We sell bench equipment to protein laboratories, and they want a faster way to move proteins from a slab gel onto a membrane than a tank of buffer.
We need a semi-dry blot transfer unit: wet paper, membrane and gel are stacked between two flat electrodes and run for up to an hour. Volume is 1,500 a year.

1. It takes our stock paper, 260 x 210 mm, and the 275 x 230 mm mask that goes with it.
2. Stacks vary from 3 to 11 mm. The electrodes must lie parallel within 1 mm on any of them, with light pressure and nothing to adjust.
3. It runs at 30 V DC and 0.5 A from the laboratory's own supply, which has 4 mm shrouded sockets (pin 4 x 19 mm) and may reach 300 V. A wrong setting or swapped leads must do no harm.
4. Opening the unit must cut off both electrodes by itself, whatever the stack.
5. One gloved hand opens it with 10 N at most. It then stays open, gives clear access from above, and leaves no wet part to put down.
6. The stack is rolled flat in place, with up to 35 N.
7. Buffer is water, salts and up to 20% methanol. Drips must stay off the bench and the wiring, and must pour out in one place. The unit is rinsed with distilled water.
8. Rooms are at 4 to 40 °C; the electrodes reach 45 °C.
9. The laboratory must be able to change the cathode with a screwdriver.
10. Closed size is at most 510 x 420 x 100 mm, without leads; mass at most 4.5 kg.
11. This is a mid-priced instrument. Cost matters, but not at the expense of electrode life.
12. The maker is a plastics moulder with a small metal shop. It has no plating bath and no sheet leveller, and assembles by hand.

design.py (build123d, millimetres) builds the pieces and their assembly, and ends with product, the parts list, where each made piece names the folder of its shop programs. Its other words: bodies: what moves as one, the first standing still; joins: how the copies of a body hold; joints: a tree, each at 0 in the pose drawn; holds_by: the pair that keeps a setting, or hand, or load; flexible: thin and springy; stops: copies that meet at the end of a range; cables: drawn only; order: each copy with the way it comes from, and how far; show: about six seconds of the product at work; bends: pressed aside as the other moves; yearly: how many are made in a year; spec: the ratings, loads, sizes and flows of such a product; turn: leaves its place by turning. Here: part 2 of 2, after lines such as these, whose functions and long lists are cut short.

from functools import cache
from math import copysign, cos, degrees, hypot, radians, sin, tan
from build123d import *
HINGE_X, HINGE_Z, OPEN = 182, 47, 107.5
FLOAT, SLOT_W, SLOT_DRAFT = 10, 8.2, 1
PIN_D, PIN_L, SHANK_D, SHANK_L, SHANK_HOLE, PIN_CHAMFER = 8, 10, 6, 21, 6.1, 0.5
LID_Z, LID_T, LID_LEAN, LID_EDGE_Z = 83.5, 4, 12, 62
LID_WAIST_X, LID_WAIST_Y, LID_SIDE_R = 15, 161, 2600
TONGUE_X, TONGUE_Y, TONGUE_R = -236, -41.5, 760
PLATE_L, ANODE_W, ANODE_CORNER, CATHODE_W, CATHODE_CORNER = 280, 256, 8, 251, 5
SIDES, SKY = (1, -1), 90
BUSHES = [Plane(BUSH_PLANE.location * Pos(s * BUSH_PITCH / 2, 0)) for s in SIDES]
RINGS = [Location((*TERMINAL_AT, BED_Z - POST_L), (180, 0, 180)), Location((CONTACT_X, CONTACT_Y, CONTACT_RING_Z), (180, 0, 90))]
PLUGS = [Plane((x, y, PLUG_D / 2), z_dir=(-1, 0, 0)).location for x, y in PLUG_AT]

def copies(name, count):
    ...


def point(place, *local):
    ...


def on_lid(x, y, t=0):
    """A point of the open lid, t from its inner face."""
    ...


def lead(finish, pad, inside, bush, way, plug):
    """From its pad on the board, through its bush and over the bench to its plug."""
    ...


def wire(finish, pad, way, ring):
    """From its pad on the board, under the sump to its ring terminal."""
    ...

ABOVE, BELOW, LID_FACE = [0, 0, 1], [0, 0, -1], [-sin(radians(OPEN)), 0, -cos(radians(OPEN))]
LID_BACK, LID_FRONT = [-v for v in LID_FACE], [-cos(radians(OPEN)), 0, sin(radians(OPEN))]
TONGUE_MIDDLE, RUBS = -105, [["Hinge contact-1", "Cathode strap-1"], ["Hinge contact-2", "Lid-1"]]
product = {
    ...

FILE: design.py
    "stops": [{"joint": "lid.turn", "at": 0, "between": ["Lid-1", "Base-1"]}, {"joint": "lid.turn", "at": -OPEN, "between": ["Cathode screw-1", "Anode-1"]},
              {"joint": "lid.slide", "at": 0, "between": ["Pivot pin-1", "Base-1"]}, {"joint": "lid.slide", "at": FLOAT, "between": ["Pivot pin-1", "Base-1"]}],
    "bends": [["Hinge contact-1", "Cathode strap-1"]],  # both leaves press on the lugs with 2 N; the left one is wired, the right one balances it
    "cables": [
        lead("red plastic", "red lead", [([-165, 122, 22], [1, 0.3, -0.2]), ([-105, 132, 17.5], [1, 0.3, 0])], BUSHES[0],
             [(-40, 250, 2, 1, 1), (20, 317, 2, 1, 0), (80, 265, 5, 0, -1), (10, 232, 6, -1, 0), (-45, 275, 6, 0, 1), (20, 334, 2, 1, 0), (134, 304, 2, 1, -0.4), (195, 245, 2, 0, -1)], PLUGS[0]),
        lead("black plastic", "black lead", [([-165, 108, 29], [1, 0.5, 0]), ([-122, 135, 27], [1, 0.8, 0])], BUSHES[1],
             [(-25, 245, 2, 1, 1), (32, 293, 2, 1, 0), (125, 245, 2, 0.3, -1)], PLUGS[1]),
        wire("red plastic", "anode", [([-130, 72, 17.5], [1, 0.6, 0]), ([-95, 100, 17.5], [1, 0.6, 0]), ([-60, 117, 17.5], [1, 0.2, 0])], RINGS[0]),
        wire("black plastic", "cathode", [([-160, 50, 20], [1, 0.2, 0]), ([-120, 54, 17.5], [1, 0, 0]), ([120, 54, 17.5], [1, 0, 0]), ([160, 52, 22], [1, 0, 0.5]), ([178, 50, 44], [0, 0, 1])], RINGS[1])],
    "order": [
        {"put": ["Base-1"]},
        {"group": "anode", "steps": [
            {"put": ["Anode-1"]}, {"put": ["Anode terminal-1"], "from": BELOW, "travel": 20}, {"put": ["Terminal O-ring-1"], "from": BELOW, "travel": 25}]},
        {"put": ["@anode"], "from": ABOVE, "travel": 50},
        {"put": copies("Anode screw", 15), "from": ABOVE, "travel": 30},
        {"group": "electrode", "steps": [{"put": ["Cathode-1"]}, {"put": ["Cathode strap-1"], "from": LID_BACK, "travel": 30}]},
        {"group": "frame", "steps": [{"put": ["Cathode frame-1"]}, {"put": ["Lid magnet-1"], "from": LID_BACK, "travel": 25}]},
        {"group": "lid", "steps": [
            {"put": ["Lid-1"]},
            {"put": ["@frame"], "from": LID_FACE, "travel": 50},
            {"put": copies("Frame screw", 4), "from": LID_FACE, "travel": 50},
            {"put": ["@electrode"], "from": LID_FACE, "travel": 50},
            {"put": copies("Cathode screw", 8), "from": LID_FACE, "travel": 30}]},
        {"put": ["@lid"], "from": [1, 0, 0], "travel": 60},
        *[{"put": [f"Pivot pin-{n + 1}"], "path": [[0, s * (SHANK_L + PIN_L), 0], [0, 0, -60]]} for n, s in enumerate(SIDES)],
        {"put": copies("Pivot clip", 2), "from": LID_FRONT, "travel": 30},
        {"put": copies("Hinge contact", 2), "from": ABOVE, "travel": 25},
        {"put": copies("Contact screw", 2), "from": ABOVE, "travel": 20},
        {"put": copies("Ring terminal", 2), "from": BELOW, "travel": 70},
        {"put": copies("Spring washer", 2), "from": BELOW, "travel": 70},
        {"put": ["Terminal nut-1", *copies("Contact nut", 2)], "from": BELOW, "travel": 70},
        *[{"put": [f"{colour} plug-1", f"Plug pin-{n + 1}"], "from": ABOVE, "travel": 20} for n, colour in enumerate(("Red", "Black"))],
        *[{"put": [f"Strain relief bush-{n + 1}"], "from": list(bush.z_dir), "travel": 20} for n, bush in enumerate(BUSHES)],
        {"put": ["Protection board-1"], "from": BELOW, "travel": 40},
        {"put": copies("Board screw", 2), "from": BELOW, "travel": 45},
        {"group": "cover", "steps": [
            {"put": ["Bottom cover-1"]},
            {"put": ["Ballast-1"], "from": ABOVE, "travel": 30},
            {"put": copies("Ballast screw", 2), "from": BELOW, "travel": 20}]},
        {"put": ["@cover"], "from": BELOW, "travel": 40},
        {"put": [*copies("Cover screw", 7), *copies("Foot", 4)], "from": BELOW, "travel": 25},
        {"put": ["Label-1"], "from": ABOVE, "travel": 30}],
    "show": [{"move": {"lid.turn": -OPEN}, "seconds": 2}, {"move": {"lid.slide": 6}, "seconds": 0.8}, {"move": {"lid.slide": 0}, "seconds": 0.8}, {"move": {"lid.turn": 0}, "seconds": 2}],
    "spec": {
        "size": [585, 406, 436], "grams": 4200,
        "volts": 30, "watts": 15, "range_c": [4, 45],
        "mates": [[pin, "4 mm plug"] for pin in copies("Plug pin", 2)],
        "wetted": ["Anode-1", "Cathode-1", "Cathode frame-1", "Anode terminal-1", "Terminal O-ring-1", "Anode screw-1", "Cathode screw-1",
                   "Frame screw-1", "Cathode strap-1", "Base-1"],
        "meets": ["water", "transfer buffer"],
        "loads": [{"on": "Anode-1", "newtons": 40, "way": BELOW}],  # the lid, a 1 kg weight on it, or a roller
        "acts": [
            {"act": "open the lid", "joint": "lid.turn", "from": -OPEN, "to": 0, "grip": "Lid-1", "at": on_lid(TONGUE_X + 15, TONGUE_MIDDLE), "hold": "Base-1", "by": RUBS,
             "curve": [[-OPEN, 5.4], [-75, 4.1], [-45, 1.8], [-25, 0], [0, -2.3]], "source": "worked"},
            {"act": "lay the stack on the anode", "mate": "blotting paper 210 x 260", "hold": "Base-1", "by": ["wet paper"], "curve": [[0, 0.5], [30, 3]], "source": "worked"},
            {"act": "close the lid", "joint": "lid.turn", "from": 0, "to": -OPEN, "grip": "Lid-1", "at": on_lid(TONGUE_X + 40, TONGUE_MIDDLE, LID_T), "hold": "Base-1", "by": RUBS,
             "curve": [[0, 2.5], [-25, 0], [-45, -2], [-75, -4.4], [-OPEN, -5.8]], "source": "worked"},
            {"act": "level the lid on a thick stack", "joint": "lid.slide", "from": 0, "to": FLOAT, "grip": "Lid-1", "at": on_lid(PLATE_L / 2, 8 - LID_WAIST_Y), "hold": "Base-1",
             "by": RUBS, "curve": [[0, 12.5], [4, 14], [FLOAT, 13.5]], "source": "worked"},
            {"act": "plug into the supply", "mate": "4 mm socket", "grip": "Red plug-1", "at": point(PLUGS[0], 0, 0, 23), "by": ["the plug's contact spring"],
             "curve": [[0, 0], [4, 12], [19, 8]], "source": "worked"},
            {"act": "peel off the stack", "mate": "blotting paper 210 x 260", "hold": "Base-1", "by": ["suction"], "curve": [[0, 1], [30, 0.5]], "source": "worked"}]},
}
